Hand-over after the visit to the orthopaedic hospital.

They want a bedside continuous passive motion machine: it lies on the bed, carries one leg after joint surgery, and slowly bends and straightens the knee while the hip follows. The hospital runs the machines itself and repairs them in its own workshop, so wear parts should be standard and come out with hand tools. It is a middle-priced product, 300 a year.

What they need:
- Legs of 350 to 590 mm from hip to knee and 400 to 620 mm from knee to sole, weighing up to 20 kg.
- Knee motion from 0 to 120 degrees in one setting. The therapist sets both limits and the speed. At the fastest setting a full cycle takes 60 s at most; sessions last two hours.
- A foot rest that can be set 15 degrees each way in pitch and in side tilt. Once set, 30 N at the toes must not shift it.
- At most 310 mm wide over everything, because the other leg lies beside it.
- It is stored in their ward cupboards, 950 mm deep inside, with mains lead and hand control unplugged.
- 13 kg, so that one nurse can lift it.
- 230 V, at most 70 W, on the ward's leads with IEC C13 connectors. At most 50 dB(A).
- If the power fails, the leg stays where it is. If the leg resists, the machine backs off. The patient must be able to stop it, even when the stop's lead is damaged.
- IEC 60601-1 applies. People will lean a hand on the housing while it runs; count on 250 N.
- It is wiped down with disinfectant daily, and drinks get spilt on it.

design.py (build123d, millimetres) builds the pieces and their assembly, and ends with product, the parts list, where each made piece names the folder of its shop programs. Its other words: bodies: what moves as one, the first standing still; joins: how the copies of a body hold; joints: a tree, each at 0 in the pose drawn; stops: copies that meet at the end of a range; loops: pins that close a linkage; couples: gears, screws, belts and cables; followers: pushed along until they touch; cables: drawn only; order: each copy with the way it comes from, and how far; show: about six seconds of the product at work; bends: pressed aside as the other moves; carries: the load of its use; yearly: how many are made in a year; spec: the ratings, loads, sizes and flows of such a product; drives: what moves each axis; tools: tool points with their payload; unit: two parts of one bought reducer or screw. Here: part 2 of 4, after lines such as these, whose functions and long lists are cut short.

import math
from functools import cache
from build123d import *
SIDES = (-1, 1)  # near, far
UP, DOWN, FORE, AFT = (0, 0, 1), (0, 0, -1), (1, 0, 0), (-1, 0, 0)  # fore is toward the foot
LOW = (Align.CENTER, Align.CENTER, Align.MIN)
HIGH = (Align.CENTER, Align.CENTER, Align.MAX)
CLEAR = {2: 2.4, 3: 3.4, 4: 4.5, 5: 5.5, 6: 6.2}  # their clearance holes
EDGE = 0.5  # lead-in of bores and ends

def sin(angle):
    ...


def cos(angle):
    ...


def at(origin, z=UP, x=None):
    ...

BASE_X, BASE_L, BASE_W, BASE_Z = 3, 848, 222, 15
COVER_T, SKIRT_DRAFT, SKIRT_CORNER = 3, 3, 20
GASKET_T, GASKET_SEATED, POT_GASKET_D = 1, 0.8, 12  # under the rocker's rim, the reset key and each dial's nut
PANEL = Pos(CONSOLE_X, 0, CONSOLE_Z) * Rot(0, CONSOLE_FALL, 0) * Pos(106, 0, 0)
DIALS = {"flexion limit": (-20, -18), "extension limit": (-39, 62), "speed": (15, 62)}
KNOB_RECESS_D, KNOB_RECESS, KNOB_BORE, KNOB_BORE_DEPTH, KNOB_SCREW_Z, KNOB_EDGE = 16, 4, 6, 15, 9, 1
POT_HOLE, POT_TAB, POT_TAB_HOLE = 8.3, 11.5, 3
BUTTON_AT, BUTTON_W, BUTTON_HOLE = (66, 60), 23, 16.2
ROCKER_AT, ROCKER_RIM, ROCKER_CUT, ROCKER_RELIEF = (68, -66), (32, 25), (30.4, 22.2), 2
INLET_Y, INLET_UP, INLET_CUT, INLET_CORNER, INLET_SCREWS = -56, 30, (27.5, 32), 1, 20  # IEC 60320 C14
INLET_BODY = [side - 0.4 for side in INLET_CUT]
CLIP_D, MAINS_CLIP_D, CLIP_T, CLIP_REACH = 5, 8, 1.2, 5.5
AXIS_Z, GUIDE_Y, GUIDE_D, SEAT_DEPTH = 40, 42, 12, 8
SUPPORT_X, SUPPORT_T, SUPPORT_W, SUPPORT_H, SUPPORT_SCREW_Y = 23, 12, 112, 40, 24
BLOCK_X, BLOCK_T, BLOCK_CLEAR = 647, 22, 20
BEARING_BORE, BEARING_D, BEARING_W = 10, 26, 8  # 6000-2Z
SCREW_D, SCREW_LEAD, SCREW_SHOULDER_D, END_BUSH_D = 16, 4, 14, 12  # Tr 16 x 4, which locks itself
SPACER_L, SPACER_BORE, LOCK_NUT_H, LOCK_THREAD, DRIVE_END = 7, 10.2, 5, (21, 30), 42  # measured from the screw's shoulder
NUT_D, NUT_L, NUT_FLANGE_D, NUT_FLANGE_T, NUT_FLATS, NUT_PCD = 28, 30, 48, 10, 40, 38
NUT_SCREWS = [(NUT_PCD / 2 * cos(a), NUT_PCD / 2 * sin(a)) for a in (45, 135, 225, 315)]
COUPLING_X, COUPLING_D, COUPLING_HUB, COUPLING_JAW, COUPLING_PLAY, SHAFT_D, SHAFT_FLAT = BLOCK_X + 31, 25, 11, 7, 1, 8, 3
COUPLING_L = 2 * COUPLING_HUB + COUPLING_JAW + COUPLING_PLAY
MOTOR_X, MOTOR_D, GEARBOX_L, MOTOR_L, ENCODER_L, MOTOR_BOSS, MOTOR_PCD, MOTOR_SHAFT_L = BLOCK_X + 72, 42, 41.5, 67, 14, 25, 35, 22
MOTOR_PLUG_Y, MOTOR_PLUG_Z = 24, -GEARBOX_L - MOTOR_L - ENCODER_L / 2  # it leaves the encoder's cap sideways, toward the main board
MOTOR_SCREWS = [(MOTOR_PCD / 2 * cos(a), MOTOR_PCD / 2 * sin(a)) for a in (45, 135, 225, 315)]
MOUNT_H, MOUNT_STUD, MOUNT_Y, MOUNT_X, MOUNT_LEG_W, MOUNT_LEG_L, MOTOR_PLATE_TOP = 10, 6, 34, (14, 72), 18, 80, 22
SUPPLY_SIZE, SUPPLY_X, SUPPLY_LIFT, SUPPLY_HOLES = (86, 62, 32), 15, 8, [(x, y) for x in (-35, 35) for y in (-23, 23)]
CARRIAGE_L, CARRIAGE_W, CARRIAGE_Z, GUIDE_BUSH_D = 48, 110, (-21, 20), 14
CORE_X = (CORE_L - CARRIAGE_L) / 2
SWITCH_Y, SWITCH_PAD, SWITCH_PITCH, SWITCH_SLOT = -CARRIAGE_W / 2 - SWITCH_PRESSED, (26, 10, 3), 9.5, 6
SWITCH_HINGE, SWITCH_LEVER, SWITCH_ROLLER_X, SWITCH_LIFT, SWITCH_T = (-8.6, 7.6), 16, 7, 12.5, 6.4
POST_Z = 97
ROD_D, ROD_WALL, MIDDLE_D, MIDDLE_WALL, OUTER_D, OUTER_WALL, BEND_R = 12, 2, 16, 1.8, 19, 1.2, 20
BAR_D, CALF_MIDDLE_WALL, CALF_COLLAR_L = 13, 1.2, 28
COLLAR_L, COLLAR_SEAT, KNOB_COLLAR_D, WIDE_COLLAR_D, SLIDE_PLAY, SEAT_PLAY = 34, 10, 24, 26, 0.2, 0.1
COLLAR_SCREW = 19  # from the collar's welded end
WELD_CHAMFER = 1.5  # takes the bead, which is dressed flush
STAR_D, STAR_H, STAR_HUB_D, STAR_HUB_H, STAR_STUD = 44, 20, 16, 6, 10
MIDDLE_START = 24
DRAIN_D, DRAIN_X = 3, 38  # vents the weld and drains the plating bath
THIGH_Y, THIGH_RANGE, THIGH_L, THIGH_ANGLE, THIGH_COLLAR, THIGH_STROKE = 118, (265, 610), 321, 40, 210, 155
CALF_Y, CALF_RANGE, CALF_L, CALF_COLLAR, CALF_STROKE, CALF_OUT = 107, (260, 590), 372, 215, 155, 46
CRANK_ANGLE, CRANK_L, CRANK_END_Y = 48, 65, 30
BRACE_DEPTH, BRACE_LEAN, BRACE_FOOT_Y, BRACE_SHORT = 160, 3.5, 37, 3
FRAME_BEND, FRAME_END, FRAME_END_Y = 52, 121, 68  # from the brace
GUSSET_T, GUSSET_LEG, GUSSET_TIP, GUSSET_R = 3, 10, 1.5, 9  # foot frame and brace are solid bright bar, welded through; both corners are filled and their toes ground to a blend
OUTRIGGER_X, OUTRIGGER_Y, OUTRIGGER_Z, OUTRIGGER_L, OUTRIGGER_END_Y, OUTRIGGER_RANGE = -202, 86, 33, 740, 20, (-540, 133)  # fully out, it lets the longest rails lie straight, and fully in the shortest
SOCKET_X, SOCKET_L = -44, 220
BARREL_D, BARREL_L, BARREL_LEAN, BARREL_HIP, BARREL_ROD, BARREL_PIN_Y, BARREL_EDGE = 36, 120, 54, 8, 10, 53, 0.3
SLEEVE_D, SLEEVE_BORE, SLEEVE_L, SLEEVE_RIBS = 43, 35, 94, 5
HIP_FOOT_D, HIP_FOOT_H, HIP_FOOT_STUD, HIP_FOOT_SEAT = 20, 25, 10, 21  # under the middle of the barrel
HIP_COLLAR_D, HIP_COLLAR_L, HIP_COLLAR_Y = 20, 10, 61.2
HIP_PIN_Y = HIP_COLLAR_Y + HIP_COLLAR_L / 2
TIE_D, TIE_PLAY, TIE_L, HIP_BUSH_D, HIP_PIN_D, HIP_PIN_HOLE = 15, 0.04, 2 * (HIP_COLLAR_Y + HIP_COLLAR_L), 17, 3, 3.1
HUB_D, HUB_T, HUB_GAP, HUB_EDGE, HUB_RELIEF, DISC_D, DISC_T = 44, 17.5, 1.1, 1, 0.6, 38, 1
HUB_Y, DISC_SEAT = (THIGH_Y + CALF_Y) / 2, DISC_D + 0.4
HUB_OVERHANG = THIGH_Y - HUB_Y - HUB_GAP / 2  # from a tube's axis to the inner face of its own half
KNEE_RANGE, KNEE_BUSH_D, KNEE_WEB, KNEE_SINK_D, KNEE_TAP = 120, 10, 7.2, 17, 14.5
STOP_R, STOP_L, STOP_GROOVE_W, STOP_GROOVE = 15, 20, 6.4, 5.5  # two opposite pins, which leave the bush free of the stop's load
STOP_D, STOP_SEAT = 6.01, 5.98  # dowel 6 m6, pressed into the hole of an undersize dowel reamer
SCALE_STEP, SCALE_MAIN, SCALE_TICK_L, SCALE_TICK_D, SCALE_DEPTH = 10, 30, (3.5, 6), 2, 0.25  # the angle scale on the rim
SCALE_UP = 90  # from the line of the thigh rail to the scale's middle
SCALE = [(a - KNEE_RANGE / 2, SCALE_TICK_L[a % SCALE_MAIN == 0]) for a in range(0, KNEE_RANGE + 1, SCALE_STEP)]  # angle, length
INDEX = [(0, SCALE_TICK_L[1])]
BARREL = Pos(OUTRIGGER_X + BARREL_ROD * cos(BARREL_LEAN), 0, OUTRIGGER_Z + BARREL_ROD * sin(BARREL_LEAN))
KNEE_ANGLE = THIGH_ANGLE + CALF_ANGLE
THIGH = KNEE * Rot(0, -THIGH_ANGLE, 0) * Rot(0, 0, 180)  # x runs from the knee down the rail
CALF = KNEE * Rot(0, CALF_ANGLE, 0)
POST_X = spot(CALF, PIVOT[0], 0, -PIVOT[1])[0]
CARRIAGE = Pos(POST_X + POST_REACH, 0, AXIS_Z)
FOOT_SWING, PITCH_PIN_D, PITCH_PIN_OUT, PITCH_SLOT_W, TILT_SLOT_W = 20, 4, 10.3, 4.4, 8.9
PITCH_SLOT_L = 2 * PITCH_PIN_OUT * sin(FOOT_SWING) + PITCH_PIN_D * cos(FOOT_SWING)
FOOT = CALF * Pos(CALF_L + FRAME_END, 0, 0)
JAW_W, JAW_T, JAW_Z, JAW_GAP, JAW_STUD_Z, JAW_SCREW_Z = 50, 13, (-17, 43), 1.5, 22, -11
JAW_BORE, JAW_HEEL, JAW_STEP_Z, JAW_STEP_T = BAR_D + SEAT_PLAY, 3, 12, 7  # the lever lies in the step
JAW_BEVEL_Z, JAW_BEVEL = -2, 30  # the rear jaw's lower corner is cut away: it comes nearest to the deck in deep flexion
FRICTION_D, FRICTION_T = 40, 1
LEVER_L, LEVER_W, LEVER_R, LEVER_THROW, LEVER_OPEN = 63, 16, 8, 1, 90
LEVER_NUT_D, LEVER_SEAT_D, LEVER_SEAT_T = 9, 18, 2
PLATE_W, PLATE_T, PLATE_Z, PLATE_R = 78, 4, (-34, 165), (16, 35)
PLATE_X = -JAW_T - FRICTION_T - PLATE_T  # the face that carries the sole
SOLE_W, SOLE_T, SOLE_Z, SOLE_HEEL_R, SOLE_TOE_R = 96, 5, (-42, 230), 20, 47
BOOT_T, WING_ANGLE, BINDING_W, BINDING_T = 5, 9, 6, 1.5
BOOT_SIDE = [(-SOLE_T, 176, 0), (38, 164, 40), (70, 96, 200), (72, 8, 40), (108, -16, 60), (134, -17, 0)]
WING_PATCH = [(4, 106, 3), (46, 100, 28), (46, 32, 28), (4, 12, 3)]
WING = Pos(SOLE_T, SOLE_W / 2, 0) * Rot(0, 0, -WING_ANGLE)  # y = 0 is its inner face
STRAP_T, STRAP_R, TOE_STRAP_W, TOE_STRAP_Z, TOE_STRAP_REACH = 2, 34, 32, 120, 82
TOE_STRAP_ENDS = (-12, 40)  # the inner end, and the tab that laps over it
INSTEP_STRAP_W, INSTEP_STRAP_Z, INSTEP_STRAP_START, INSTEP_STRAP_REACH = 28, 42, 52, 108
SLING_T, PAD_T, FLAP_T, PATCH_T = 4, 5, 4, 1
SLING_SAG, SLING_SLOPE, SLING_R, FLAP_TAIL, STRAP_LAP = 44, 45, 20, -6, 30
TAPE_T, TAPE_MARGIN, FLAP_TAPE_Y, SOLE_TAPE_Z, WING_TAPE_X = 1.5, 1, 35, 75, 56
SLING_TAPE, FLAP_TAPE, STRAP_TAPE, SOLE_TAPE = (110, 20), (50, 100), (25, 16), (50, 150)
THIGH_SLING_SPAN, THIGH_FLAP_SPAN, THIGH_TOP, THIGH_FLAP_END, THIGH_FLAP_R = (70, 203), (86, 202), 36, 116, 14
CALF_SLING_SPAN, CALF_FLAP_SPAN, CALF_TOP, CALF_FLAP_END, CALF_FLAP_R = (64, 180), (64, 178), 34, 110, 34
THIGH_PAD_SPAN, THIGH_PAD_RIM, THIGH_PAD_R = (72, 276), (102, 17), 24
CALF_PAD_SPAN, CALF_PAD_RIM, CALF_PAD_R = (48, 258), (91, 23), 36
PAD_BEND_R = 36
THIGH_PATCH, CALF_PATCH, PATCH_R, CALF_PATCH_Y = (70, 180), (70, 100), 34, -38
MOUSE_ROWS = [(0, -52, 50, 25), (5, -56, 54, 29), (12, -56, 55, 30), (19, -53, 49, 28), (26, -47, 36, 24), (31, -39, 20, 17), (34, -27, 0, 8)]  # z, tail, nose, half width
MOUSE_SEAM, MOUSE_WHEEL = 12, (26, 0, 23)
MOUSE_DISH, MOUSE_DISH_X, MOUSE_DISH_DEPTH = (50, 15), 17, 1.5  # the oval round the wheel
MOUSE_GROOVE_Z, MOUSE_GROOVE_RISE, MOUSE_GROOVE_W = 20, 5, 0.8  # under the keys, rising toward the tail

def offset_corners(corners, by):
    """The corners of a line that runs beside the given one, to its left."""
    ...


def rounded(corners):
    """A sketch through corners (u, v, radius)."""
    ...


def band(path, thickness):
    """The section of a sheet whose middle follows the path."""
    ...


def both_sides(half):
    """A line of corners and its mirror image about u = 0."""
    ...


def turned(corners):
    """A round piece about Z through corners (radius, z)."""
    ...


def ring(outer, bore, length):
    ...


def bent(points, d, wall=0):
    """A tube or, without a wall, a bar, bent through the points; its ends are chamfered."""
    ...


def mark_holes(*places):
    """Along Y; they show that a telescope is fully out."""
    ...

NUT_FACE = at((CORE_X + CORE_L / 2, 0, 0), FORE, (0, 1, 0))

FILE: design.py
def collar(d, tube, slider, thread, length=COLLAR_L):
    """Welded on a tube's end at z = 0; the next thinner one slides in it, and a screw from +x clamps it."""
    with BuildPart() as body:
        Cylinder(d / 2, length, align=LOW)
        Hole((slider + SLIDE_PLAY) / 2)
        chamfer(body.edges().group_by(Axis.Z)[-1], EDGE)
        Cylinder((tube + SEAT_PLAY) / 2, COLLAR_SEAT, align=LOW, mode=Mode.SUBTRACT)
        chamfer(body.edges().group_by(Axis.Z)[0].sort_by(SortBy.RADIUS)[0], WELD_CHAMFER)
        with Locations(at((0, 0, COLLAR_SCREW), FORE)):
            Cylinder(thread / 2, d, align=LOW, mode=Mode.SUBTRACT)
    return body.part


def make_knob_collar():
    return collar(KNOB_COLLAR_D, MIDDLE_D, ROD_D, 6)


def make_calf_collar():
    return collar(KNOB_COLLAR_D, MIDDLE_D, BAR_D, 6, CALF_COLLAR_L)


def make_wide_collar():
    return collar(WIDE_COLLAR_D, OUTER_D, MIDDLE_D, 5)


def make_socket_tube():
    return ring(MIDDLE_D, MIDDLE_D - 2 * MIDDLE_WALL, SOCKET_L)


def middle_mark(collar_end, stroke):
    return (0, 0, collar_end - stroke - MIDDLE_START)


def middle_tube(collar_end, stroke, wall):
    with BuildPart() as tube:
        add(ring(MIDDLE_D, MIDDLE_D - 2 * wall, collar_end + COLLAR_SEAT - MIDDLE_START))
        add(mark_holes(middle_mark(collar_end, stroke)), mode=Mode.SUBTRACT)
    return tube.part


def make_thigh_middle_tube():
    return middle_tube(THIGH_COLLAR, THIGH_STROKE, MIDDLE_WALL)


def make_calf_middle_tube():
    return middle_tube(CALF_COLLAR, CALF_STROKE, CALF_MIDDLE_WALL)


TUBE_START = 20.5  # the saw cut, from the knee axis


def outer_tube(collar_end):
    """Along X from the knee axis Z; coped to its own hub half below, and clear of the other half above."""
    with BuildPart() as tube:
        with BuildSketch(Plane.YZ.offset(TUBE_START)):
            Circle(OUTER_D / 2)
            Circle(OUTER_D / 2 - OUTER_WALL, mode=Mode.SUBTRACT)
        extrude(amount=collar_end - COLLAR_L + COLLAR_SEAT - TUBE_START)
        Cylinder(HUB_D / 2, 2 * OUTER_D, mode=Mode.SUBTRACT)
        with Locations((0, 0, HUB_OVERHANG)):
            Cylinder(HUB_D / 2 + HUB_RELIEF, OUTER_D, align=LOW, mode=Mode.SUBTRACT)
        with Locations((DRAIN_X, 0)):
            Cylinder(DRAIN_D / 2, OUTER_D, align=LOW, mode=Mode.SUBTRACT)
    return tube.part


def make_thigh_outer_tube():
    return outer_tube(THIGH_COLLAR)


def make_calf_outer_tube():
    return outer_tube(CALF_COLLAR)


def tick_centre(angle):
    """A tick is a shallow round flute across the rim."""
    r = (HUB_D + SCALE_TICK_D) / 2 - SCALE_DEPTH
    return (r * cos(angle), r * sin(angle), 0)


def hub_ticks(ticks):
    with BuildPart() as flutes:
        for angle, length in ticks:
            with Locations(tick_centre(angle)):
                Cylinder(SCALE_TICK_D / 2, 2 * length)
    return flutes.part


def make_inner_hub():
    """The calf's half, with the index of the angle scale; its running face is z = 0."""
    with BuildPart() as hub:
        Cylinder(HUB_D / 2, HUB_T, align=HIGH)
        chamfer(hub.edges().sort_by(Axis.Z)[0], HUB_EDGE)
        Cylinder(3, KNEE_TAP, align=HIGH, mode=Mode.SUBTRACT)
        with BuildSketch():  # the stop pins' grooves
            for middle in (0, 180):
                SlotArc(CenterArc((0, 0), STOP_R, middle - KNEE_RANGE / 2, KNEE_RANGE, mode=Mode.PRIVATE), STOP_GROOVE_W)
        extrude(amount=-STOP_GROOVE, mode=Mode.SUBTRACT)
        add(hub_ticks(INDEX), mode=Mode.SUBTRACT)
    return hub.part


def make_outer_hub():
    """The thigh's half, with the angle scale; its running face is z = 0."""
    with BuildPart() as hub:
        Cylinder(HUB_D / 2, HUB_T, align=LOW)
        chamfer(hub.edges().sort_by(Axis.Z)[-1], HUB_EDGE)
        with Locations((0, 0, HUB_T)):
            CounterBoreHole(KNEE_BUSH_D / 2, KNEE_SINK_D / 2, HUB_T - KNEE_WEB)
            Cylinder(DISC_SEAT / 2, DISC_T, align=HIGH, mode=Mode.SUBTRACT)
        with PolarLocations(STOP_R, 2):
            Hole(STOP_SEAT / 2)
        add(hub_ticks(SCALE), mode=Mode.SUBTRACT)
    return hub.part


def make_hub_disc():
    with BuildPart() as disc:
        Cylinder(DISC_D / 2, DISC_T, align=LOW)
    return disc.part


OUTRIGGER_PATH = [(OUTRIGGER_L, 0, 0), (0, 0, 0), (0, OUTRIGGER_Y - OUTRIGGER_END_Y, 0)]
OUTRIGGER_MARK = (SOCKET_X - OUTRIGGER_X - OUTRIGGER_RANGE[0], 0, 0)


def make_outrigger_tube():
    with BuildPart() as tube:
        add(bent(OUTRIGGER_PATH, ROD_D, ROD_WALL))
        with Locations(at((0, OUTRIGGER_Y - BARREL_PIN_Y, 0), FORE)):
            Cylinder(2, 2 * ROD_D, mode=Mode.SUBTRACT)
        add(mark_holes(OUTRIGGER_MARK), mode=Mode.SUBTRACT)
    return tube.part


BARREL_BORES = [(r * cos(BARREL_LEAN), r * sin(BARREL_LEAN)) for r in (BARREL_HIP, -BARREL_ROD)]
ROD_SEAT_D, BARREL_SEAT, BARREL_FLAT = ROD_D + SLIDE_PLAY, BARREL_L / 2 - OUTRIGGER_END_Y, HIP_FOOT_H - BARREL.position.Z


def make_hip_barrel():
    """Along Z, y up: the hip's bore above, a seat for each outrigger tube below, and underneath a flat for the foot."""
    with BuildPart() as barrel:
        Cylinder(BARREL_D / 2, BARREL_L)
        chamfer(barrel.edges().filter_by(GeomType.CIRCLE), EDGE)
        for (x, y), d, depth in zip(BARREL_BORES, (HIP_BUSH_D, ROD_SEAT_D), (BARREL_L / 2, BARREL_SEAT)):
            with Locations(*[at((x, y, s * BARREL_L / 2), (0, 0, s)) for s in SIDES]):
                CounterSinkHole(d / 2, d / 2 + BARREL_EDGE, depth, 90)
        with Locations(*[at((0, BARREL_BORES[1][1], s * BARREL_PIN_Y), FORE) for s in SIDES]):
            Hole(2)
        with Locations(at((0, BARREL_FLAT, 0), (0, 1, 0), FORE)):
            Box(BARREL_D, HIP_FOOT_SEAT, BARREL_D, align=HIGH, mode=Mode.SUBTRACT)
            Cylinder(3, BARREL_D / 2, align=LOW, mode=Mode.SUBTRACT)
    return barrel.part


CRANK_MARK = (THIGH_COLLAR + COLLAR_L + THIGH_STROKE - THIGH_RANGE[1], 0, 0)


def crank_path(side):
    """From the bend's corner: the rail runs to -x, the leg goes down and turns inward."""
    foot = (CRANK_L * cos(CRANK_ANGLE), -CRANK_L * sin(CRANK_ANGLE))
    return [(HUB_D / 2 - THIGH_RANGE[0], 0, 0), (0, 0, 0), (foot[0], 0, foot[1]), (foot[0], side * (THIGH_Y - CRANK_END_Y), foot[1])]


def crank_pin(side):
    x, _, z = crank_path(side)[-1]
    return at((x, side * (THIGH_Y - HIP_PIN_Y), z), (cos(CRANK_ANGLE), 0, -sin(CRANK_ANGLE)), (0, 1, 0))


def thigh_crank(side):
    with BuildPart() as crank:
        add(bent(crank_path(side), ROD_D, ROD_WALL))
        with Locations(crank_pin(side)):
            Cylinder(HIP_PIN_HOLE / 2, 2 * ROD_D, mode=Mode.SUBTRACT)
        add(mark_holes(CRANK_MARK), mode=Mode.SUBTRACT)
    return crank.part


def make_right_thigh_crank():
    return thigh_crank(-1)


def make_left_thigh_crank():
    return thigh_crank(1)


def make_hip_collar():
    with BuildPart() as body:
        Cylinder(HIP_COLLAR_D / 2, HIP_COLLAR_L)
        Hole((TIE_D + SEAT_PLAY) / 2)
        chamfer(body.edges().filter_by(GeomType.CIRCLE), EDGE)
        Cylinder(HIP_PIN_D / 2, 2 * HIP_COLLAR_D, rotation=(0, 90, 0), mode=Mode.SUBTRACT)
    return body.part


TIE_SEAT = TIE_L / 2 - CRANK_END_Y


def make_hip_tie():
    """The hip's axle: turned to run in the bushes, with a seat for a crank in each end"""
    with BuildPart() as tie:
        Cylinder((TIE_D - TIE_PLAY) / 2, TIE_L)
        chamfer(tie.edges().filter_by(GeomType.CIRCLE), BARREL_EDGE)
        with Locations(*[at((0, 0, s * TIE_L / 2), (0, 0, s)) for s in SIDES]):
            CounterSinkHole(ROD_SEAT_D / 2, ROD_SEAT_D / 2 + EDGE, TIE_SEAT, 90)
        with Locations(*[(0, 0, s * HIP_PIN_Y) for s in SIDES]):
            Cylinder(HIP_PIN_HOLE / 2, 2 * TIE_D, rotation=(0, 90, 0), mode=Mode.SUBTRACT)
    return tie.part


def across(half):
    return [*[(x, -y, z) for x, y, z in half], *half[::-1]]


FRAME_PATH = across([(HUB_D / 2 - CALF_RANGE[0], CALF_Y, 0), (FRAME_BEND, CALF_Y, 0), (FRAME_END, FRAME_END_Y, 0)])
FRAME_MARKS = [(CALF_COLLAR + CALF_COLLAR_L + CALF_STROKE - CALF_RANGE[1], s * CALF_Y, 0) for s in SIDES]
BRACE_LEG = Vector(BRACE_DEPTH, BRACE_FOOT_Y - CALF_Y).normalized()
BRACE_PATH = across([(BRACE_SHORT * BRACE_LEG.X, CALF_Y + BRACE_SHORT * BRACE_LEG.Y, 0), (BRACE_DEPTH, BRACE_FOOT_Y, 0)])


def make_foot_frame():
    with BuildPart() as frame:
        add(bent(FRAME_PATH, BAR_D))
        add(mark_holes(*FRAME_MARKS), mode=Mode.SUBTRACT)
        with Locations(at((FRAME_END, 0, 0), FORE)):  # for the pin that ends the foot's pitch
            Cylinder(PITCH_PIN_D / 2, 2 * BAR_D, mode=Mode.SUBTRACT)
    return frame.part


def make_brace():
    """Flat in XY, its legs toward +x; their tops are coped to the rails."""
    with BuildPart() as brace:
        add(bent(BRACE_PATH, BAR_D))
        with Locations(*[(0, s * CALF_Y) for s in SIDES]):
            Cylinder(BAR_D / 2, 3 * BAR_D, rotation=(0, BRACE_LEAN, 0), mode=Mode.SUBTRACT)
    return brace.part


def brace_leg(side):
    """From the rail down a leg of the brace, in the foot frame."""
    return Vector(BRACE_LEG.X * sin(BRACE_LEAN), side * BRACE_LEG.Y, -BRACE_LEG.X * cos(BRACE_LEAN))


def brace_blend(toward):
    """The blend between a rail, along X, and the brace's leg; the origin is their corner."""
    angle = brace_leg(1).get_angle(Vector(toward))
    rail, leg = Vector(GUSSET_LEG, 0), Vector(GUSSET_LEG, 0).rotate(Axis.Z, angle)
    tips = rail + Vector(0, GUSSET_TIP), leg + Vector(0, -GUSSET_TIP).rotate(Axis.Z, angle)
    with BuildPart() as gusset:
        with BuildSketch():
            with BuildLine():
                Polyline(tips[1], leg, (0, 0), rail, tips[0])
                RadiusArc(*tips, GUSSET_R)
            make_face()
        extrude(amount=GUSSET_T / 2, both=True)
    return gusset.part


def make_brace_gusset():
    return brace_blend(FORE)


def make_front_gusset():
    return brace_blend(AFT)


def gusset_place(side, toward):
    leg = brace_leg(side)
    normal = Vector(toward).cross(leg)
    return at(Vector(0, side * CALF_Y) + (leg + Vector(toward)) * BAR_D / 2 / normal.length, normal, toward)


def foot_jaw(screw_hole):
    """The cross bar lies along Y in the face z = 0, and x is up. The jaws meet only at their heels, so that screw and stud both draw them on to the bar."""
    with BuildPart() as jaw:
        with Locations((sum(JAW_Z) / 2, 0)):
            Box(JAW_Z[1] - JAW_Z[0], JAW_W, JAW_T, align=HIGH)
        with Locations((JAW_Z[0] + JAW_HEEL, 0)):
            Box(JAW_Z[1] - JAW_Z[0], JAW_W, JAW_GAP, align=(Align.MIN, Align.CENTER, Align.CENTER), mode=Mode.SUBTRACT)
        Cylinder(JAW_BORE / 2, JAW_W, rotation=(90, 0, 0), mode=Mode.SUBTRACT)
        with Locations((JAW_STUD_Z, 0)):
            Hole(CLEAR[6] / 2)
        with Locations((JAW_SCREW_Z, 0)):
            Hole(screw_hole / 2)
    return jaw.part


def make_front_jaw():
    return foot_jaw(CLEAR[5])


def jaw_bevel_depth(z):
    return (JAW_BEVEL_Z - z) * sin(JAW_BEVEL) / cos(JAW_BEVEL)


def make_rear_jaw():
    with BuildPart() as jaw:
        add(foot_jaw(5))
        with BuildSketch():
            SlotOverall(PITCH_SLOT_L, PITCH_SLOT_W)
        extrude(amount=-JAW_T, mode=Mode.SUBTRACT)
        with BuildSketch(Plane.XZ):
            with Locations((JAW_STEP_Z, -JAW_T)):
                Rectangle(JAW_Z[1] - JAW_STEP_Z, JAW_T - JAW_STEP_T, align=Align.MIN)
            Polygon((JAW_Z[0], -JAW_T), (JAW_BEVEL_Z, -JAW_T), (JAW_Z[0], jaw_bevel_depth(JAW_Z[0]) - JAW_T), align=None)
        extrude(amount=JAW_W, both=True, mode=Mode.SUBTRACT)
    return jaw.part


def make_friction_disc():
    return ring(FRICTION_D, 6.4, FRICTION_T)


def upright(width, heights, radii):
    """A plate's outline, with x across and y up, rounded below and above."""
    return both_sides([(width / 2, heights[0], radii[0]), (width / 2, heights[1], radii[1])])


def make_foot_plate():
    with BuildPart() as plate:
        with BuildSketch():
            add(rounded(upright(PLATE_W, PLATE_Z, PLATE_R)))
            with Locations((0, JAW_STUD_Z)):
                Circle(3, mode=Mode.SUBTRACT)
                SlotArc(Edge.make_circle(JAW_STUD_Z - JAW_SCREW_Z, start_angle=270 - FOOT_SWING, end_angle=270 + FOOT_SWING), TILT_SLOT_W, mode=Mode.SUBTRACT)  # the jaw screw's head ends the tilt
        extrude(amount=PLATE_T)
    return plate.part


def make_boot_sole():
    with BuildPart() as sole:
        extrude(rounded(upright(SOLE_W, SOLE_Z, (SOLE_HEEL_R, SOLE_TOE_R))), amount=SOLE_T)
    return sole.part


def make_sole_binding():
    toe = upright(SOLE_W, (WING_PATCH[0][1], SOLE_Z[1]), (0, SOLE_TOE_R))
    with BuildPart() as binding:
        extrude(rounded(toe + offset_corners(toe, BINDING_W)[::-1]), amount=BINDING_T)
    return binding.part


BOOT_PATH = [(BOOT_T / 2, BOOT_SIDE[0][1], 0), (BOOT_T / 2, SOLE_Z[0] - BOOT_T / 2, SOLE_HEEL_R + BOOT_T / 2), (-SOLE_W, SOLE_Z[0] - BOOT_T / 2, 0)]
BOOT_OUTLINE = [*BOOT_SIDE, (BOOT_SIDE[-1][0], SOLE_Z[0] - 2 * BOOT_T, 0), (-SOLE_T, SOLE_Z[0] - 2 * BOOT_T, 0)]


def make_boot():
    """Heel trough and both wings, from one blank."""
    with BuildPart() as wing:
        extrude(Plane.YZ.offset(-SOLE_T) * band(BOOT_PATH, BOOT_T), amount=BOOT_SIDE[-1][0] + SOLE_T)
        extrude(Plane.XZ * rounded(BOOT_OUTLINE), amount=SOLE_W, both=True, mode=Mode.INTERSECT)
    with BuildPart() as boot:
        add(WING * wing.part)
        split(bisect_by=Plane.XZ, keep=Keep.BOTTOM)
        mirror(about=Plane.XZ)
    return boot.part


def make_wing_binding():
    with BuildPart() as binding:
        extrude(rounded(BOOT_SIDE + offset_corners(BOOT_SIDE, -BINDING_W)[::-1]), amount=BINDING_T / 2, both=True)
    return binding.part


def make_wing_patch():
    with BuildPart() as pocket:
        extrude(rounded(WING_PATCH), amount=PATCH_T / 2, both=True)
    return pocket.part


def over_wing(depth, radius):
    """A corner of a strap that lies on the wing's binding, so far from the back of the sole."""
    return (SOLE_W / 2 + (BOOT_T + BINDING_T + STRAP_T / 2) / cos(WING_ANGLE) - (depth - SOLE_T) * sin(WING_ANGLE) / cos(WING_ANGLE), depth, radius)


TOE_STRAP_BACK, TOE_STRAP_UNDER = -TAPE_T - PLATE_T - STRAP_T / 2, TOE_STRAP_REACH - STRAP_T - TAPE_T
TOE_STRAP = [(TOE_STRAP_ENDS[0], TOE_STRAP_UNDER, 0), over_wing(TOE_STRAP_UNDER, STRAP_R), *both_sides([over_wing(TOE_STRAP_BACK, 2 * STRAP_T)]),
             (-over_wing(TOE_STRAP_REACH, 0)[0], TOE_STRAP_REACH, STRAP_R), (TOE_STRAP_ENDS[1], TOE_STRAP_REACH, 0)]
INSTEP_STRAP = both_sides([over_wing(INSTEP_STRAP_START, 0), over_wing(INSTEP_STRAP_REACH, STRAP_R)])

def draped(path, thickness, span, corner_r=0, ends=()):
    """Cloth along a path in YZ, over a span of X, with round corners at those of the path's ends."""
    with BuildPart() as cloth:
        extrude(Plane.YZ.offset(span[0]) * band(path, thickness), amount=span[1] - span[0])
        if corner_r:
            fillet([cloth.edges().sort_by_distance((x, *path[end][:2]))[0] for x in span for end in ends], corner_r)
    return cloth.part


def make_toe_strap():
    return draped(TOE_STRAP, STRAP_T, (0, TOE_STRAP_W))


def make_instep_strap():
    return draped(INSTEP_STRAP, STRAP_T, (0, INSTEP_STRAP_W))


def sling_path(rail_y, rail_d):
    """The hammock; each end goes round its rail and laps back on to it, where hook tape holds it."""
    r, slope = (rail_d + SLING_T) / 2, sin(SLING_SLOPE) / cos(SLING_SLOPE)
    under = r * sin(45 - SLING_SLOPE / 2) / cos(45 - SLING_SLOPE / 2)
    hammock = [(rail_y + r, -under, r), (rail_y + r - (SLING_SAG - under) / slope, -SLING_SAG, SLING_R)]
    lap_end = hammock[1][0] - SLING_R * sin(SLING_SLOPE / 2) / cos(SLING_SLOPE / 2) - SLING_TAPE[1] - 2 * TAPE_MARGIN
    _, corner, end = offset_corners([*hammock, (lap_end, -SLING_SAG, 0)], -SLING_T - TAPE_T)
    lap = [end, corner, (rail_y - r, corner[1] + (rail_y - r - corner[0]) * slope, 1.5 * SLING_T)]
    return both_sides([*lap, (rail_y - r, r, r), (rail_y + r, r, r), *hammock])


def pad_path(rim, sling):
    """Its floor lies between the sling's laps."""
    return both_sides([(*rim, 0), (sling[0][0], (SLING_T + PAD_T) / 2 - SLING_SAG, PAD_BEND_R)])


def flap_path(rail_y, rail_d, top, end):
    """Sewn to the outside of the sleeve at rail_y, and laid over the leg to the end on the other side."""
    y = rail_y + math.copysign(rail_d / 2 + SLING_T + FLAP_T / 2, rail_y)
    return [(y, FLAP_TAIL, 0), (y, top, top), (-math.copysign(end, rail_y), top, 0)]


THIGH_SLING, CALF_SLING = sling_path(THIGH_Y, WIDE_COLLAR_D), sling_path(CALF_Y, OUTER_D)
THIGH_PAD, CALF_PAD = pad_path(THIGH_PAD_RIM, THIGH_SLING), pad_path(CALF_PAD_RIM, CALF_SLING)
THIGH_STRAP, THIGH_FLAP = flap_path(THIGH_Y, WIDE_COLLAR_D, THIGH_TOP - FLAP_T - TAPE_T, STRAP_LAP), flap_path(-THIGH_Y, WIDE_COLLAR_D, THIGH_TOP, THIGH_FLAP_END)
CALF_STRAP, CALF_FLAP = flap_path(-CALF_Y, OUTER_D, CALF_TOP - FLAP_T - TAPE_T, STRAP_LAP), flap_path(CALF_Y, OUTER_D, CALF_TOP, CALF_FLAP_END)


def make_thigh_sling():
    return draped(THIGH_SLING, SLING_T, THIGH_SLING_SPAN)


def make_calf_sling():
    return draped(CALF_SLING, SLING_T, CALF_SLING_SPAN)


def make_thigh_pad():
    return draped(THIGH_PAD, PAD_T, THIGH_PAD_SPAN, THIGH_PAD_R, (0, -1))


def make_calf_pad():
    return draped(CALF_PAD, PAD_T, CALF_PAD_SPAN, CALF_PAD_R, (0, -1))


def make_thigh_strap():
    return draped(THIGH_STRAP, FLAP_T, THIGH_FLAP_SPAN)


def make_calf_strap():
    return draped(CALF_STRAP, FLAP_T, CALF_FLAP_SPAN)


def make_thigh_flap():
    return draped(THIGH_FLAP, FLAP_T, THIGH_FLAP_SPAN, THIGH_FLAP_R, (-1,))


def make_calf_flap():
    return draped(CALF_FLAP, FLAP_T, CALF_FLAP_SPAN, CALF_FLAP_R, (-1,))


def binding_path(flap):
    """On the flap's outer face."""
    return offset_corners(flap, math.copysign((FLAP_T + BINDING_T) / 2, -flap[0][0]))


def flap_binding(flap, span, radius):
    """The tape along both edges of a flap and round its end."""
    root, end = 2 * flap[0][0], flap[-1][0] + math.copysign(BINDING_W, flap[0][0])
    (x0, x1), r = (span[0] + BINDING_W, span[1] - BINDING_W), radius - BINDING_W
    with BuildPart() as binding:
        add(draped(binding_path(flap), BINDING_T, span, radius, (-1,)))
        extrude(rounded([(x0, root, 0), (x0, end, r), (x1, end, r), (x1, root, 0)]), amount=THIGH_Y, both=True, mode=Mode.SUBTRACT)
    return binding.part


def make_thigh_binding():
    return flap_binding(THIGH_FLAP, THIGH_FLAP_SPAN, THIGH_FLAP_R)


def make_calf_binding():
    return flap_binding(CALF_FLAP, CALF_FLAP_SPAN, CALF_FLAP_R)


def pad_binding_path(pad):
    """On the pad's upper face."""
    return offset_corners(pad, -(PAD_T + BINDING_T) / 2)


def pad_binding(pad, span, radius):
    """One of the two lengths of tape round a pad's edge; they meet in its middle, at x = 0."""
    path, half = pad_binding_path(pad), (span[1] - span[0]) / 2
    rim, floor = Vector(path[0][:2]), Vector(path[1][:2])
    inner = rim + (floor - rim).normalized() * BINDING_W
    with BuildPart() as binding:
        add(draped(path, BINDING_T, (-half, half), radius, (0, -1)))
        add(draped(both_sides([(inner.X, inner.Y, 0), path[1]]), PAD_T, (BINDING_W - half, half - BINDING_W), radius - BINDING_W, (0, -1)), mode=Mode.SUBTRACT)
        split(bisect_by=Plane.YZ, keep=Keep.BOTTOM)
    return binding.part


def make_thigh_pad_binding():
    return pad_binding(THIGH_PAD, THIGH_PAD_SPAN, THIGH_PAD_R)


def make_calf_pad_binding():
    return pad_binding(CALF_PAD, CALF_PAD_SPAN, CALF_PAD_R)


def patch(size):
    """The stitched oval that backs a flap's hook tape."""
    with BuildPart() as oval:
        with BuildSketch():
            RectangleRounded(*size, PATCH_R)
        extrude(amount=PATCH_T)
    return oval.part


def make_thigh_patch():
    return patch(THIGH_PATCH)


def make_calf_patch():
    return patch(CALF_PATCH)


def make_calf_welt():
    with BuildPart() as welt:
        Box(CALF_FLAP_SPAN[1] - CALF_FLAP_SPAN[0] - 2 * BINDING_W, BINDING_W, PATCH_T, align=LOW)
    return welt.part


# Bought parts

HEADS = {"ISO4762": {4: (7, 4), 5: (8.5, 5)}, "ISO7380": {4: (7.6, 2.2), 5: (9.5, 2.75)}, "ISO7045": {2: (4, 1.6), 3: (5.6, 2.4), 4: (8, 3.1), 5: (9.5, 3.7)}}
NUTS = {2: (4, 1.6), 3: (5.5, 2.4), 4: (7, 3.2), 10: (16, LOCK_NUT_H)}


@cache
def make_screw(standard, d, length):
    with BuildPart() as screw:
        Cylinder(d / 2, length, align=HIGH)
        chamfer(screw.edges().sort_by(Axis.Z)[0], 0.12 * d)
        top = 0
        if standard == "ISO10642":
            Cone(d / 2, 1.12 * d, 0.62 * d, align=HIGH)
        elif standard in HEADS:
            head, top = HEADS[standard][d]
            Cylinder(head / 2, top, align=LOW)
            fillet(screw.edges().sort_by(Axis.Z)[-1], top * (0.1 if standard == "ISO4762" else 0.7))
        with BuildSketch(Plane.XY.offset(top)):
            if standard == "ISO7045":
                Rectangle(d, d / 4)
                Rectangle(d / 4, d)
            else:
                RegularPolygon(d * (0.25 if standard == "ISO4026" else 0.32), 6, major_radius=False)
        extrude(amount=-0.45 * d, mode=Mode.SUBTRACT)
    return screw.part


def hexagon(flats, bore, height):
    with BuildPart() as nut:
        with BuildSketch():
            RegularPolygon(flats / 2, 6, major_radius=False)
            Circle(bore / 2, mode=Mode.SUBTRACT)
        extrude(amount=height)
    return nut.part


@cache
def make_nut(d):
    return hexagon(NUTS[d][0], d, NUTS[d][1])


def make_clinch_nut(d, shank, body):
    return turned([(d / 2, -0.9), (shank / 2, -0.9), (shank / 2, 0), (body / 2, 0), (body / 2, 2), (d / 2, 2)])


def make_stud(d, length):
    r, c = d / 2, 0.1 * d
    return turned([(0, 0), (r, 0), (r, length - c), (r - c, length), (0, length)])


def make_dowel(d, length):
    r, c = d / 2, 0.1 * d
    return turned([(0, 0), (r - c, 0), (r, c), (r, length - c), (r - c, length), (0, length)])


def make_clamp_lever():
    """Shut: it turns about Y, its cam bears toward -z, and its handle lies along X. The fork passes the stud."""
    top = LEVER_R - LEVER_THROW
    with BuildPart() as lever:
        with BuildSketch(Plane.XZ):
            with Locations((0, -LEVER_THROW)):
                Circle(LEVER_R)
            add(rounded([(0, top, 0), (0, -top, 0), (5, -top, 0), (16, 1, 10), (LEVER_L, 0, 1.5), (LEVER_L, 4, 1.5)]))
            Circle((LEVER_NUT_D + SEAT_PLAY) / 2, mode=Mode.SUBTRACT)
        extrude(amount=LEVER_W / 2, both=True)
        with Locations((5 - LEVER_R, 0)):
            Box(2 * LEVER_R, 6.4, 3 * LEVER_R, mode=Mode.SUBTRACT)
    return lever.part


def make_lever_nut():
    with BuildPart() as nut:
        Cylinder(LEVER_NUT_D / 2, LEVER_W, rotation=(90, 0, 0))
        Hole(3)
    return nut.part


def make_tape(size):
    with BuildPart() as tape:
        Box(*size, TAPE_T)
    return tape.part


def make_flanged_bush(shaft, seat, length, flange):
    """The flange, 1 thick, stands on z = 0; the bore has its running play."""
    r = shaft / 2 + 0.04
    return turned([(r, 1 - length), (seat / 2 - 0.4, 1 - length), (seat / 2, 1.8 - length), (seat / 2, 0), (flange / 2, 0), (flange / 2, 1), (r, 1)])


def make_shoulder_screw():
    with BuildPart() as screw:
        add(turned([(0, -11), (2.4, -11), (3, -10.4), (3, -2.6), (2.3, -2.6), (2.3, 0), (4, 0), (4, 10), (6.5, 10), (6.5, 15), (6, 15.5), (0, 15.5)]))
        with BuildSketch(Plane.XY.offset(15.5)):
            RegularPolygon(2, 6, major_radius=False)
        extrude(amount=-3.3, mode=Mode.SUBTRACT)
    return screw.part


def make_rubber_foot():
    with BuildPart() as foot:
        add(turned([(2.65, 0), (15, 0), (12.5, -BASE_Z, 1.5), (5.5, -BASE_Z), (5.5, -4.2), (6.3, -4.2), (6.3, -3.2), (2.65, -3.2)]))
    return foot.part


def make_hip_foot():
    r = HIP_FOOT_D / 2
    return turned([(0, -1.5), (r - 1, -1.5), (r - 1, 0), (r, 0), (0.84 * r, -HIP_FOOT_H, 1.2), (0, -HIP_FOOT_H)])


def make_hip_foot_stud():
    r = HIP_FOOT_D / 2 - 1
    return turned([(0, -1.5), (r, -1.5), (r, 0), (3, 0), (3, HIP_FOOT_STUD - 0.6), (2.4, HIP_FOOT_STUD), (0, HIP_FOOT_STUD)])


def make_star_knob():
    """Six lobes; the hub's face is z = 0."""
    with BuildPart() as knob:
        with BuildSketch(Plane.XY.offset(STAR_HUB_H)) as star:
            Circle(STAR_D / 2)
            with PolarLocations(STAR_D * 0.62, 6):
                Circle(STAR_D * 0.22, mode=Mode.SUBTRACT)
            fillet(star.vertices(), STAR_D * 0.06)
        extrude(amount=STAR_H - STAR_HUB_H)
        fillet(knob.faces().filter_by(Plane.XY).edges(), 1.5)
        Cylinder(STAR_HUB_D / 2, STAR_HUB_H, align=LOW)
        Cylinder(4.5, 12, align=LOW, mode=Mode.SUBTRACT)
    return knob.part


def make_star_stud():
    return turned([(0, -STAR_STUD), (2.4, -STAR_STUD), (3, 0.6 - STAR_STUD), (3, 0), (4.5, 0), (4.5, 12), (0, 12)])


def make_grip_sleeve():
    rib = SLEEVE_L / SLEEVE_RIBS
    with BuildPart() as sleeve:
        with BuildSketch(Plane.XZ):
            with BuildLine():
                for k in range(SLEEVE_RIBS):
                    z = k * rib - SLEEVE_L / 2
                    ThreePointArc((SLEEVE_D / 2 - 1.5, z), (SLEEVE_D / 2, z + rib / 2), (SLEEVE_D / 2 - 1.5, z + rib))
                Polyline((SLEEVE_D / 2 - 1.5, SLEEVE_L / 2), (SLEEVE_BORE / 2, SLEEVE_L / 2), (SLEEVE_BORE / 2, -SLEEVE_L / 2), (SLEEVE_D / 2 - 1.5, -SLEEVE_L / 2))
            make_face()
        revolve(axis=Axis.Z)
        with Locations(at((0, 0, 0), (0, -1, 0))):  # punched for the foot
            Cylinder(HIP_FOOT_SEAT / 2, SLEEVE_D, align=LOW, mode=Mode.SUBTRACT)
    return sleeve.part


SCREW_THREAD = (SUPPORT_X + SUPPORT_T + 2 - BLOCK_X, -4)


def make_lead_screw():
    j, (start, end) = BEARING_BORE / 2, SCREW_THREAD
    with BuildPart() as screw:
        add(turned([(0, start - 13), (j - 0.5, start - 13), (j, start - 12.5), (j, start), (SCREW_D / 2, start), (SCREW_D / 2, end), (SCREW_SHOULDER_D / 2, end), (SCREW_SHOULDER_D / 2, 0),
                    (j, 0), (j, LOCK_THREAD[1]), (SHAFT_D / 2 - 0.01, LOCK_THREAD[1]), (SHAFT_D / 2 - 0.01, DRIVE_END), (0, DRIVE_END)]))
        with Locations((SHAFT_FLAT + SHAFT_D / 2, 0, LOCK_THREAD[1] + 1)):
            Box(SHAFT_D, SHAFT_D, DRIVE_END, align=LOW, mode=Mode.SUBTRACT)
    return screw.part


def make_lead_nut():
    with BuildPart() as nut:
        Cylinder(NUT_FLANGE_D / 2, NUT_FLANGE_T, align=LOW)
        Box(NUT_FLANGE_D, NUT_FLATS, NUT_FLANGE_T, align=LOW, mode=Mode.INTERSECT)
        Cylinder((NUT_D - 0.05) / 2, NUT_L, align=HIGH)
        Hole(SCREW_D / 2)
        with Locations(*NUT_SCREWS):
            Hole(5.5 / 2)
    return nut.part


def coupling_sectors(first, count):
    """Jaws or spider legs, 45 degrees wide."""
    with BuildSketch() as sectors:
        with PolarLocations(0, count, first):
            Polygon((0, 0), (COUPLING_D * cos(22.5), -COUPLING_D * sin(22.5)), (COUPLING_D * cos(22.5), COUPLING_D * sin(22.5)), align=None)
        Circle(COUPLING_D / 2, mode=Mode.INTERSECT)
        Circle(6, mode=Mode.SUBTRACT)
    return sectors.sketch


def make_coupling_hub():
    with BuildPart() as hub:
        add(ring(COUPLING_D, SHAFT_D, COUPLING_HUB))
        extrude(Plane.XY.offset(COUPLING_HUB) * coupling_sectors(45, 2), amount=COUPLING_JAW, dir=UP)
        with Locations(at((0, 0, COUPLING_HUB / 2), FORE)):
            Cylinder(2, COUPLING_D, align=LOW, mode=Mode.SUBTRACT)
    return hub.part


def make_coupling_spider():
    with BuildPart() as spider:
        extrude(coupling_sectors(0, 4), amount=COUPLING_JAW, dir=UP)
        Cylinder(6, COUPLING_JAW, align=LOW)
    return spider.part


def make_gearbox():
    with BuildPart() as box:
        Cylinder(MOTOR_D / 2, GEARBOX_L, align=HIGH)
        chamfer(box.edges().filter_by(GeomType.CIRCLE), 0.4)
        Cylinder(MOTOR_BOSS / 2, 2.5, align=LOW)
        with Locations(*MOTOR_SCREWS):
            Cylinder(2, 8, align=HIGH, mode=Mode.SUBTRACT)
        Cylinder(SHAFT_D / 2 + 0.1, 16, mode=Mode.SUBTRACT)
    return box.part


def make_motor():
    end = -GEARBOX_L - MOTOR_L
    with BuildPart() as motor:
        with Locations((0, 0, end)):
            Cylinder(MOTOR_D / 2 - 0.1, MOTOR_L, align=LOW)
            fillet(motor.edges().sort_by(Axis.Z)[0], 1.2)
            Cylinder(MOTOR_D * 0.45, ENCODER_L, align=HIGH)  # the encoder under its cap
        with Locations(at((0, MOTOR_PLUG_Y, MOTOR_PLUG_Z), (0, 1, 0), FORE)):
            Box(15, 5, 10, align=HIGH)  # six-way plug: motor and encoder
    return motor.part


def make_motor_shaft():
    with BuildPart() as shaft:
        with Locations((0, 0, -8)):
            Cylinder(SHAFT_D / 2 - 0.01, MOTOR_SHAFT_L + 8, align=LOW)
        chamfer(shaft.edges().sort_by(Axis.Z)[-1], EDGE)
        with Locations((SHAFT_FLAT + SHAFT_D / 2, 0, MOTOR_SHAFT_L)):
            Box(SHAFT_D, SHAFT_D, 16, align=HIGH, mode=Mode.SUBTRACT)
    return shaft.part


def make_mount_plate():
    return turned([(0, -MOUNT_STUD), (1.5, -MOUNT_STUD), (2, 0.5 - MOUNT_STUD), (2, 0), (4.7, 0), (4.7, 1), (0, 1)])


def make_mount_rubber():
    return turned([(0, 1), (5, 1), (5, MOUNT_H - 1), (0, MOUNT_H - 1)])


SUPPLY_PLUG_L, SUPPLY_PLUG_Z = 8, 8
SUPPLY_PLUGS = [(1, (-22, -14, -6)), (-1, (14, 18))]  # the end at which each lies, and its poles: earth, N, L; minus, plus
SUPPLY_TERMINALS = [(end * (SUPPLY_SIZE[0] / 2 + SUPPLY_PLUG_L), y, SUPPLY_PLUG_Z) for end, poles in SUPPLY_PLUGS for y in poles]


def make_power_supply():
    """A closed case; mains and output each leave by a keyed, latched plug."""
    length, width, height = SUPPLY_SIZE
    with BuildPart() as supply:
        Box(length, width, height, align=LOW)
        for end, poles in SUPPLY_PLUGS:
            with Locations((end * (length + SUPPLY_PLUG_L) / 2, sum(poles) / len(poles), SUPPLY_PLUG_Z)):
                Box(SUPPLY_PLUG_L, poles[-1] - poles[0] + 5, 8.5)
        with Locations((0, 0, height)):
            with GridLocations(9, 9, 8, 6):
                Cylinder(1.5, 2, mode=Mode.SUBTRACT)
        with Locations(*SUPPLY_HOLES):
            Cylinder(1.5, 3, align=LOW, mode=Mode.SUBTRACT)
    return supply.part


INLET_TABS = [(-7, 3, -32), (7, 3, -32), (0, 7, -32)]  # L, N, earth


def make_mains_inlet():
    with BuildPart() as inlet:
        with BuildSketch():
            RectangleRounded(31, 36, 2)
            with Locations((-INLET_SCREWS, 0), (INLET_SCREWS, 0)):
                Circle(5)
            make_hull()
        extrude(amount=3)
        with BuildSketch():
            RectangleRounded(*INLET_BODY, 2.3)
        extrude(amount=-24)
        with BuildSketch(Plane.XY.offset(3)):
            Polygon((-12.3, -3.3), (12.3, -3.3), (12.3, 8.3), (7.3, 13.3), (-7.3, 13.3), (-12.3, 8.3), align=None)
        extrude(amount=-16.5, mode=Mode.SUBTRACT)
        with Locations(*[(x, y, -14) for x, y, _ in INLET_TABS]):
            Box(2, 4, 15.5, align=LOW)
        with Locations(*INLET_TABS):
            Box(0.8, 4.8, 9, align=LOW)
        with Locations((-INLET_SCREWS, 0, 3), (INLET_SCREWS, 0, 3)):
            CounterSinkHole(1.7, 3.4, counter_sink_angle=90)
        with BuildSketch(Plane.XY.offset(3)):
            with Locations((0, -10.2)):  # the fuse drawer
                Rectangle(24, 8)
                Rectangle(23, 7, mode=Mode.SUBTRACT)
        extrude(amount=-1.5, mode=Mode.SUBTRACT)
    return inlet.part


INLET_BOOT_WALL, INLET_BOOT_GRIP, INLET_BOOT_NECK, INLET_BOOT_DEPTHS = 1.6, 1.4, 9, (6, 36, 48, 52)


def inlet_boot_shape(wall):
    """Stretched over the inlet's body; it narrows to a neck round the three wires."""
    mouth, shoulder, neck, end = INLET_BOOT_DEPTHS
    with BuildPart() as shape:
        with BuildSketch(Plane.XY.offset(-shoulder)) as body:
            RectangleRounded(*[side - INLET_BOOT_GRIP + 2 * wall for side in INLET_BODY], 2.3 + wall)
        with BuildSketch(Plane.XY.offset(-neck)) as throat:
            with Locations((0, INLET_TABS[0][1] + 1)):
                RectangleRounded(INLET_BOOT_NECK + 2 * wall, INLET_BOOT_NECK + 2 * wall, 2.3 + wall)
        loft()
        extrude(body.sketch, amount=shoulder - mouth, dir=UP)
        extrude(throat.sketch, amount=end - neck, dir=DOWN)
    return shape.part


def make_inlet_boot():
    with BuildPart() as boot:
        add(inlet_boot_shape(INLET_BOOT_WALL))
        add(inlet_boot_shape(0), mode=Mode.SUBTRACT)
    return boot.part


def make_ring_terminal():
    with BuildPart() as terminal:
        with BuildSketch():
            Circle(4.25)
            Rectangle(9, 4, align=(Align.MIN, Align.CENTER))
            Circle(2.15, mode=Mode.SUBTRACT)
        extrude(amount=0.8)
        with Locations(at((7.8, 0, 2.45), FORE)):
            Cylinder(2.45, 10.5, align=LOW)
    return terminal.part


def clip_loop(d):
    """The middle of the bundle that a clip holds."""
    return (0, CLIP_REACH + d / 2, CLIP_T + d / 2)


def make_cable_clip(d):
    with BuildPart() as clip:
        with Locations((0, d / 4)):
            Box(10, 2 * CLIP_REACH + d / 2, 2 * CLIP_T, align=LOW)
        Hole(2.15)
        with Locations(at(clip_loop(d), FORE)):
            Cylinder(d / 2 + CLIP_T, 10)
            Cylinder(d / 2, 10, mode=Mode.SUBTRACT)
    return clip.part


ROCKER_TABS = [(x, y, -26) for x in (0, 10) for y in (5.5, -5.5)]
ROCKER_BODY = (ROCKER_CUT[0] - 0.5, ROCKER_CUT[1] - 0.3)


def make_rocker_housing():
    end, catch = ROCKER_CUT[0] / 2, -GASKET_SEATED - COVER_T - 0.1
    with BuildPart() as housing:
        Box(*ROCKER_RIM, 2.2, align=LOW)
        chamfer(housing.faces().sort_by(Axis.Z)[-1].edges(), 0.5)
        Box(*ROCKER_BODY, 17, align=HIGH)
        with BuildSketch(Plane.XZ):  # snap wedges
            Polygon((end - 0.3, catch), (end - 0.3, -12), (end + 0.5, catch), align=None)
            mirror(about=Plane.YZ)
        extrude(amount=5, both=True)
        with Locations((0, 0, -5.7)):
            Box(28, 20.5, 10, align=LOW, mode=Mode.SUBTRACT)
        with Locations(at((0, 0, 1.1), (0, 1, 0))):
            Cylinder(0.65, 21.4, mode=Mode.SUBTRACT)
        with Locations(*ROCKER_TABS):
            Box(0.8, 6.3, 9, align=LOW)
    return housing.part


def make_rocker_gasket():
    with BuildPart() as gasket:
        with BuildSketch():
            Rectangle(*ROCKER_RIM)
            Rectangle(*ROCKER_BODY, mode=Mode.SUBTRACT)
        extrude(amount=GASKET_T)
    return gasket.part


def make_rocker():
    with BuildPart() as rocker:
        with BuildSketch(Plane.XZ):
            Circle(13.8)
            Polygon((0, 1.4), (-13.8, 3.3), (-13.8, -2), (13.8, -2), (13.8, 3.3), align=None, mode=Mode.INTERSECT)
        extrude(amount=10.1, both=True)
        Cylinder(0.6, 21.3, rotation=(90, 0, 0))
    return rocker.part


BUTTON_TAGS, BUTTON_STROKE = [(-3, 0, -26), (3, 0, -26)], 1.5


def make_button_body():
    with BuildPart() as body:
        Box(BUTTON_W, BUTTON_W, 3.5, align=LOW)
        Cylinder(8, 20, align=HIGH)
        with Locations((0, 0, 0.5)):
            Box(BUTTON_W - 2, BUTTON_W - 2, 4, align=LOW, mode=Mode.SUBTRACT)
            Cylinder(4.05, 10, align=HIGH, mode=Mode.SUBTRACT)
        with Locations(*BUTTON_TAGS):
            Box(0.5, 2.8, 6, align=LOW)
    return body.part


def make_button_cap():
    with BuildPart() as cap:
        with Locations((0, 0, 0.5 + BUTTON_STROKE)):
            Box(BUTTON_W - 2.2, BUTTON_W - 2.2, 3, align=LOW)
            chamfer(cap.faces().sort_by(Axis.Z)[-1].edges(), 0.8)
            Cylinder(4, 8, align=HIGH)
    return cap.part


POT_LUGS, POT_SHAFT_L = [(x, -22, -3.5) for x in (-7.5, 0, 7.5)], 19


def make_pot_body():
    with BuildPart() as body:
        Cylinder(12, 10, align=HIGH)
        Cylinder(4, 8, align=LOW)
        with Locations((0, -8.5, -2.6)):
            Box(21.5, 17, 1.4)
        with Locations(*[(x, y / 2, z) for x, y, z in POT_LUGS]):
            Box(2.2, 22, 0.5)
        with Locations((-POT_TAB, 0, 0.5)):
            Box(0.9, 2.4, 2)
        with Locations((0, 0, -1.5)):
            Cylinder(KNOB_BORE / 2 + 0.04, 10, align=LOW, mode=Mode.SUBTRACT)
    return body.part


def make_pot_shaft():
    with BuildPart() as shaft:
        with Locations((0, 0, -1.5)):
            Cylinder(KNOB_BORE / 2 - 0.02, POT_SHAFT_L + 1.5, align=LOW)
        with Locations((0, 4.5, POT_SHAFT_L)):
            Box(6, 6, 9, align=HIGH, mode=Mode.SUBTRACT)
    return shaft.part


JACK_TAGS = [(0, 3.6, -13.5), (0, -4, -13.5)]


def make_jack_socket():
    with BuildPart() as socket:
        Box(9, 10.5, 10, align=HIGH)
        Cylinder(3, 6, align=LOW)
        Cylinder(1.8, 17, mode=Mode.SUBTRACT)
        with Locations((0, 2, -0.5)):
            Box(2.6, 3, 8, align=HIGH, mode=Mode.SUBTRACT)
        with BuildSketch(Plane.YZ):  # the tip's spring contact
            Polygon((1.9, 0), (1.9, -4.3), (1.3, -5), (1.9, -5.7), (2.3, -5.7), (2.3, 0), align=None)
        extrude(amount=0.8, both=True)
        with Locations(*JACK_TAGS):
            Box(1.2, 0.3, 3.5, align=LOW)
    return socket.part


JACK_PLUG_L = 22


def make_jack_plug():
    return turned([(0, -14), (1.75, -13), (1.75, -11.6), (1.25, -11), (1.75, -10.4), (1.75, 0), (4, 0), (4, 14), (2.5, JACK_PLUG_L), (0, JACK_PLUG_L)])  # 3.5 mm jack


SWITCH_TAGS = [(x, -9.3, SWITCH_T / 2) for x in (-8, 0.8, 8)]  # common, open, closed


def make_end_switch():
    with BuildPart() as case:
        with Locations((0, 2.2)):
            Box(19.8, 10.2, SWITCH_T, align=LOW)
        with Locations(*[(s * SWITCH_PITCH / 2, 0) for s in SIDES]):
            Hole(2.35 / 2)
        with Locations((-2.5, 5.9, SWITCH_T / 2)):
            Box(2.9, 2.8, 2.1, mode=Mode.SUBTRACT)
        with Locations((*SWITCH_HINGE, SWITCH_T / 2)):
            Cylinder(0.65, 3.8, mode=Mode.SUBTRACT)
        with Locations(*[(x, y + 3.2, z) for x, y, z in SWITCH_TAGS]):
            Box(0.5, 6.4, 3.2)
    return case.part


def make_end_switch_lever():
    with BuildPart() as lever:
        with Locations(Location((*SWITCH_HINGE, SWITCH_T / 2), (0, 0, SWITCH_LIFT))):
            Cylinder(0.6, 3.6)
            with Locations((SWITCH_LEVER / 2, 0)):
                Box(SWITCH_LEVER, 0.3, 3.6)
            with Locations((SWITCH_LEVER, 2)):
                Box(2, 4.3, 3.6)
            with Locations((SWITCH_LEVER, 3.4)):
                Cylinder(2.4, 3)
        with Locations((-2.5, 7.6, SWITCH_T / 2)):
            Cylinder(1, 2.6, rotation=(90, 0, 0))  # the plunger
    return lever.part


@cache
def make_connector(poles, pitch, height):
    """A keyed header with its plug."""
    with BuildPart() as plug:
        Box((poles + 0.9) * pitch, 2.2 * pitch, height * 0.6, align=LOW)
        Box((poles + 0.2) * pitch, 1.6 * pitch, height, align=LOW)
    return plug.part


@cache
def mouse_body():
    with BuildPart() as body:
        for z, tail, nose, half in MOUSE_ROWS:
            with BuildSketch(Plane.XY.offset(z)):
                with Locations(((tail + nose) / 2, 0)):
                    RectangleRounded(nose - tail, 2 * half, 0.9 * half)
        loft()
        with Locations(MOUSE_WHEEL):
            Cylinder(10.5, 8, rotation=(90, 0, 0), mode=Mode.SUBTRACT)
    return body.part


def make_hand_switch_base():
    with BuildPart() as base:
        add(mouse_body())
        split(bisect_by=Plane.XY.offset(MOUSE_SEAM), keep=Keep.BOTTOM)
    return base.part


def make_hand_switch_top():
    with BuildPart() as skin:
        with BuildSketch(Plane.XY.offset(MOUSE_WHEEL[2])):
            with Locations((MOUSE_DISH_X, 0)):
                SlotOverall(*MOUSE_DISH)
        extrude(amount=MOUSE_ROWS[-1][0])
        with Locations(Location((0, 0, MOUSE_GROOVE_Z), (0, MOUSE_GROOVE_RISE, 0))):
            Box(130, 70, MOUSE_GROOVE_W)
        add(Pos(0, 0, -MOUSE_DISH_DEPTH) * mouse_body(), mode=Mode.SUBTRACT)
    with BuildPart() as top:
        add(mouse_body())
        add(skin.part, mode=Mode.SUBTRACT)
        split(bisect_by=Plane.XY.offset(MOUSE_SEAM))
        with Locations((30, 0, MOUSE_SEAM + 3)):
            Box(70, 1, 30, align=LOW, mode=Mode.SUBTRACT)  # the gap between the two keys
        with Locations((-5, 0, MOUSE_SEAM + 3)):
            Box(0.8, 70, 30, align=LOW, mode=Mode.SUBTRACT)  # and behind them
    return top.part


def make_hand_switch_wheel():
    return turned([(0, -4), (10.5, -4, 2), (10.5, 4, 2), (0, 4)])


# Places

def along(frame, x, y=0):
    """On a rail: z along it, x down."""
    return frame * at((x, y, 0), FORE, DOWN)


def clamp(collar_place, length):
    """A clamp screw's place, with its shank toward the collar's axis."""
    return collar_place * at((length, 0, COLLAR_SCREW), FORE, UP)


def under(x, y):
    return at((x, y, BASE_Z), DOWN)


def on_axis(x, z=FORE):
    return at((x, 0, AXIS_Z), z, UP)


SOCKET_COLLARS = [at((SOCKET_X + COLLAR_L, s * OUTRIGGER_Y, OUTRIGGER_Z), AFT, (0, s, 0)) for s in SIDES]
THIGH_COLLARS = [along(THIGH, THIGH_COLLAR, -s * THIGH_Y) for s in SIDES]
CALF_COLLARS = [along(CALF, CALF_COLLAR + CALF_OUT, s * CALF_Y) for s in SIDES]
WIDE_COLLARS = [*[along(THIGH, THIGH_COLLAR - COLLAR_L, -s * THIGH_Y) for s in SIDES], *[along(CALF, CALF_COLLAR - COLLAR_L, s * CALF_Y) for s in SIDES]]
STARS = [clamp(place, d / 2 + STAR_STUD) for places, d in ((SOCKET_COLLARS + THIGH_COLLARS, ROD_D), (CALF_COLLARS, BAR_D)) for place in places]
END_SUPPORT = at((SUPPORT_X + SUPPORT_T, 0, AXIS_Z), FORE, (0, 1, 0))
BEARING_BLOCK = at((BLOCK_X, 0, AXIS_Z), AFT, (0, -1, 0))
LEAD_NUT = CARRIAGE * NUT_FACE
POST_FOOT = CARRIAGE * Pos(CORE_X, 0, CARRIAGE_Z[1])
COUPLING_HUBS = [on_axis(COUPLING_X), on_axis(COUPLING_X + COUPLING_L, AFT)]
MOTOR = on_axis(MOTOR_X, AFT)
PIVOT_BLOCK = Pos(POST_X, 0, POST_Z)
INNER_HUBS = [CALF * Rot(0, -SCALE_UP - KNEE_RANGE / 2, 0) * at((0, s * (HUB_Y - HUB_GAP / 2), 0), (0, s, 0), FORE) for s in SIDES]
OUTER_HUBS = [CALF * Rot(0, -SCALE_UP - KNEE_ANGLE, 0) * at((0, s * (HUB_Y + HUB_GAP / 2), 0), (0, s, 0), FORE) for s in SIDES]
HIP_FOOT = Pos(BARREL.position.X, 0, HIP_FOOT_H)
CRANKS = [THIGH * Pos(THIGH_L, -s * THIGH_Y, 0) for s in SIDES]
HIP_PINS = [place * crank_pin(s) for place, s in zip(CRANKS, SIDES)]
PLATE = FOOT * at((PLATE_X, 0, 0), FORE, (0, 1, 0))
SOLE = FOOT * at((PLATE_X - TAPE_T, 0, 0), AFT, (0, -1, 0))
BOOT = FOOT * Pos(PLATE_X - TAPE_T, 0, 0) * Rot(0, 0, 180)
TOE = BOOT * at((0, 0, TOE_STRAP_Z), FORE, UP)
CLAMP_FACE = FOOT * at((JAW_STEP_T, 0, JAW_STUD_Z), FORE, UP)

CLAMP_LEVER = CLAMP_FACE * Pos(0, 0, LEVER_SEAT_T + LEVER_R + LEVER_THROW)
POTS = [PANEL * Pos(x, y, -COVER_T) for x, y in DIALS.values()]
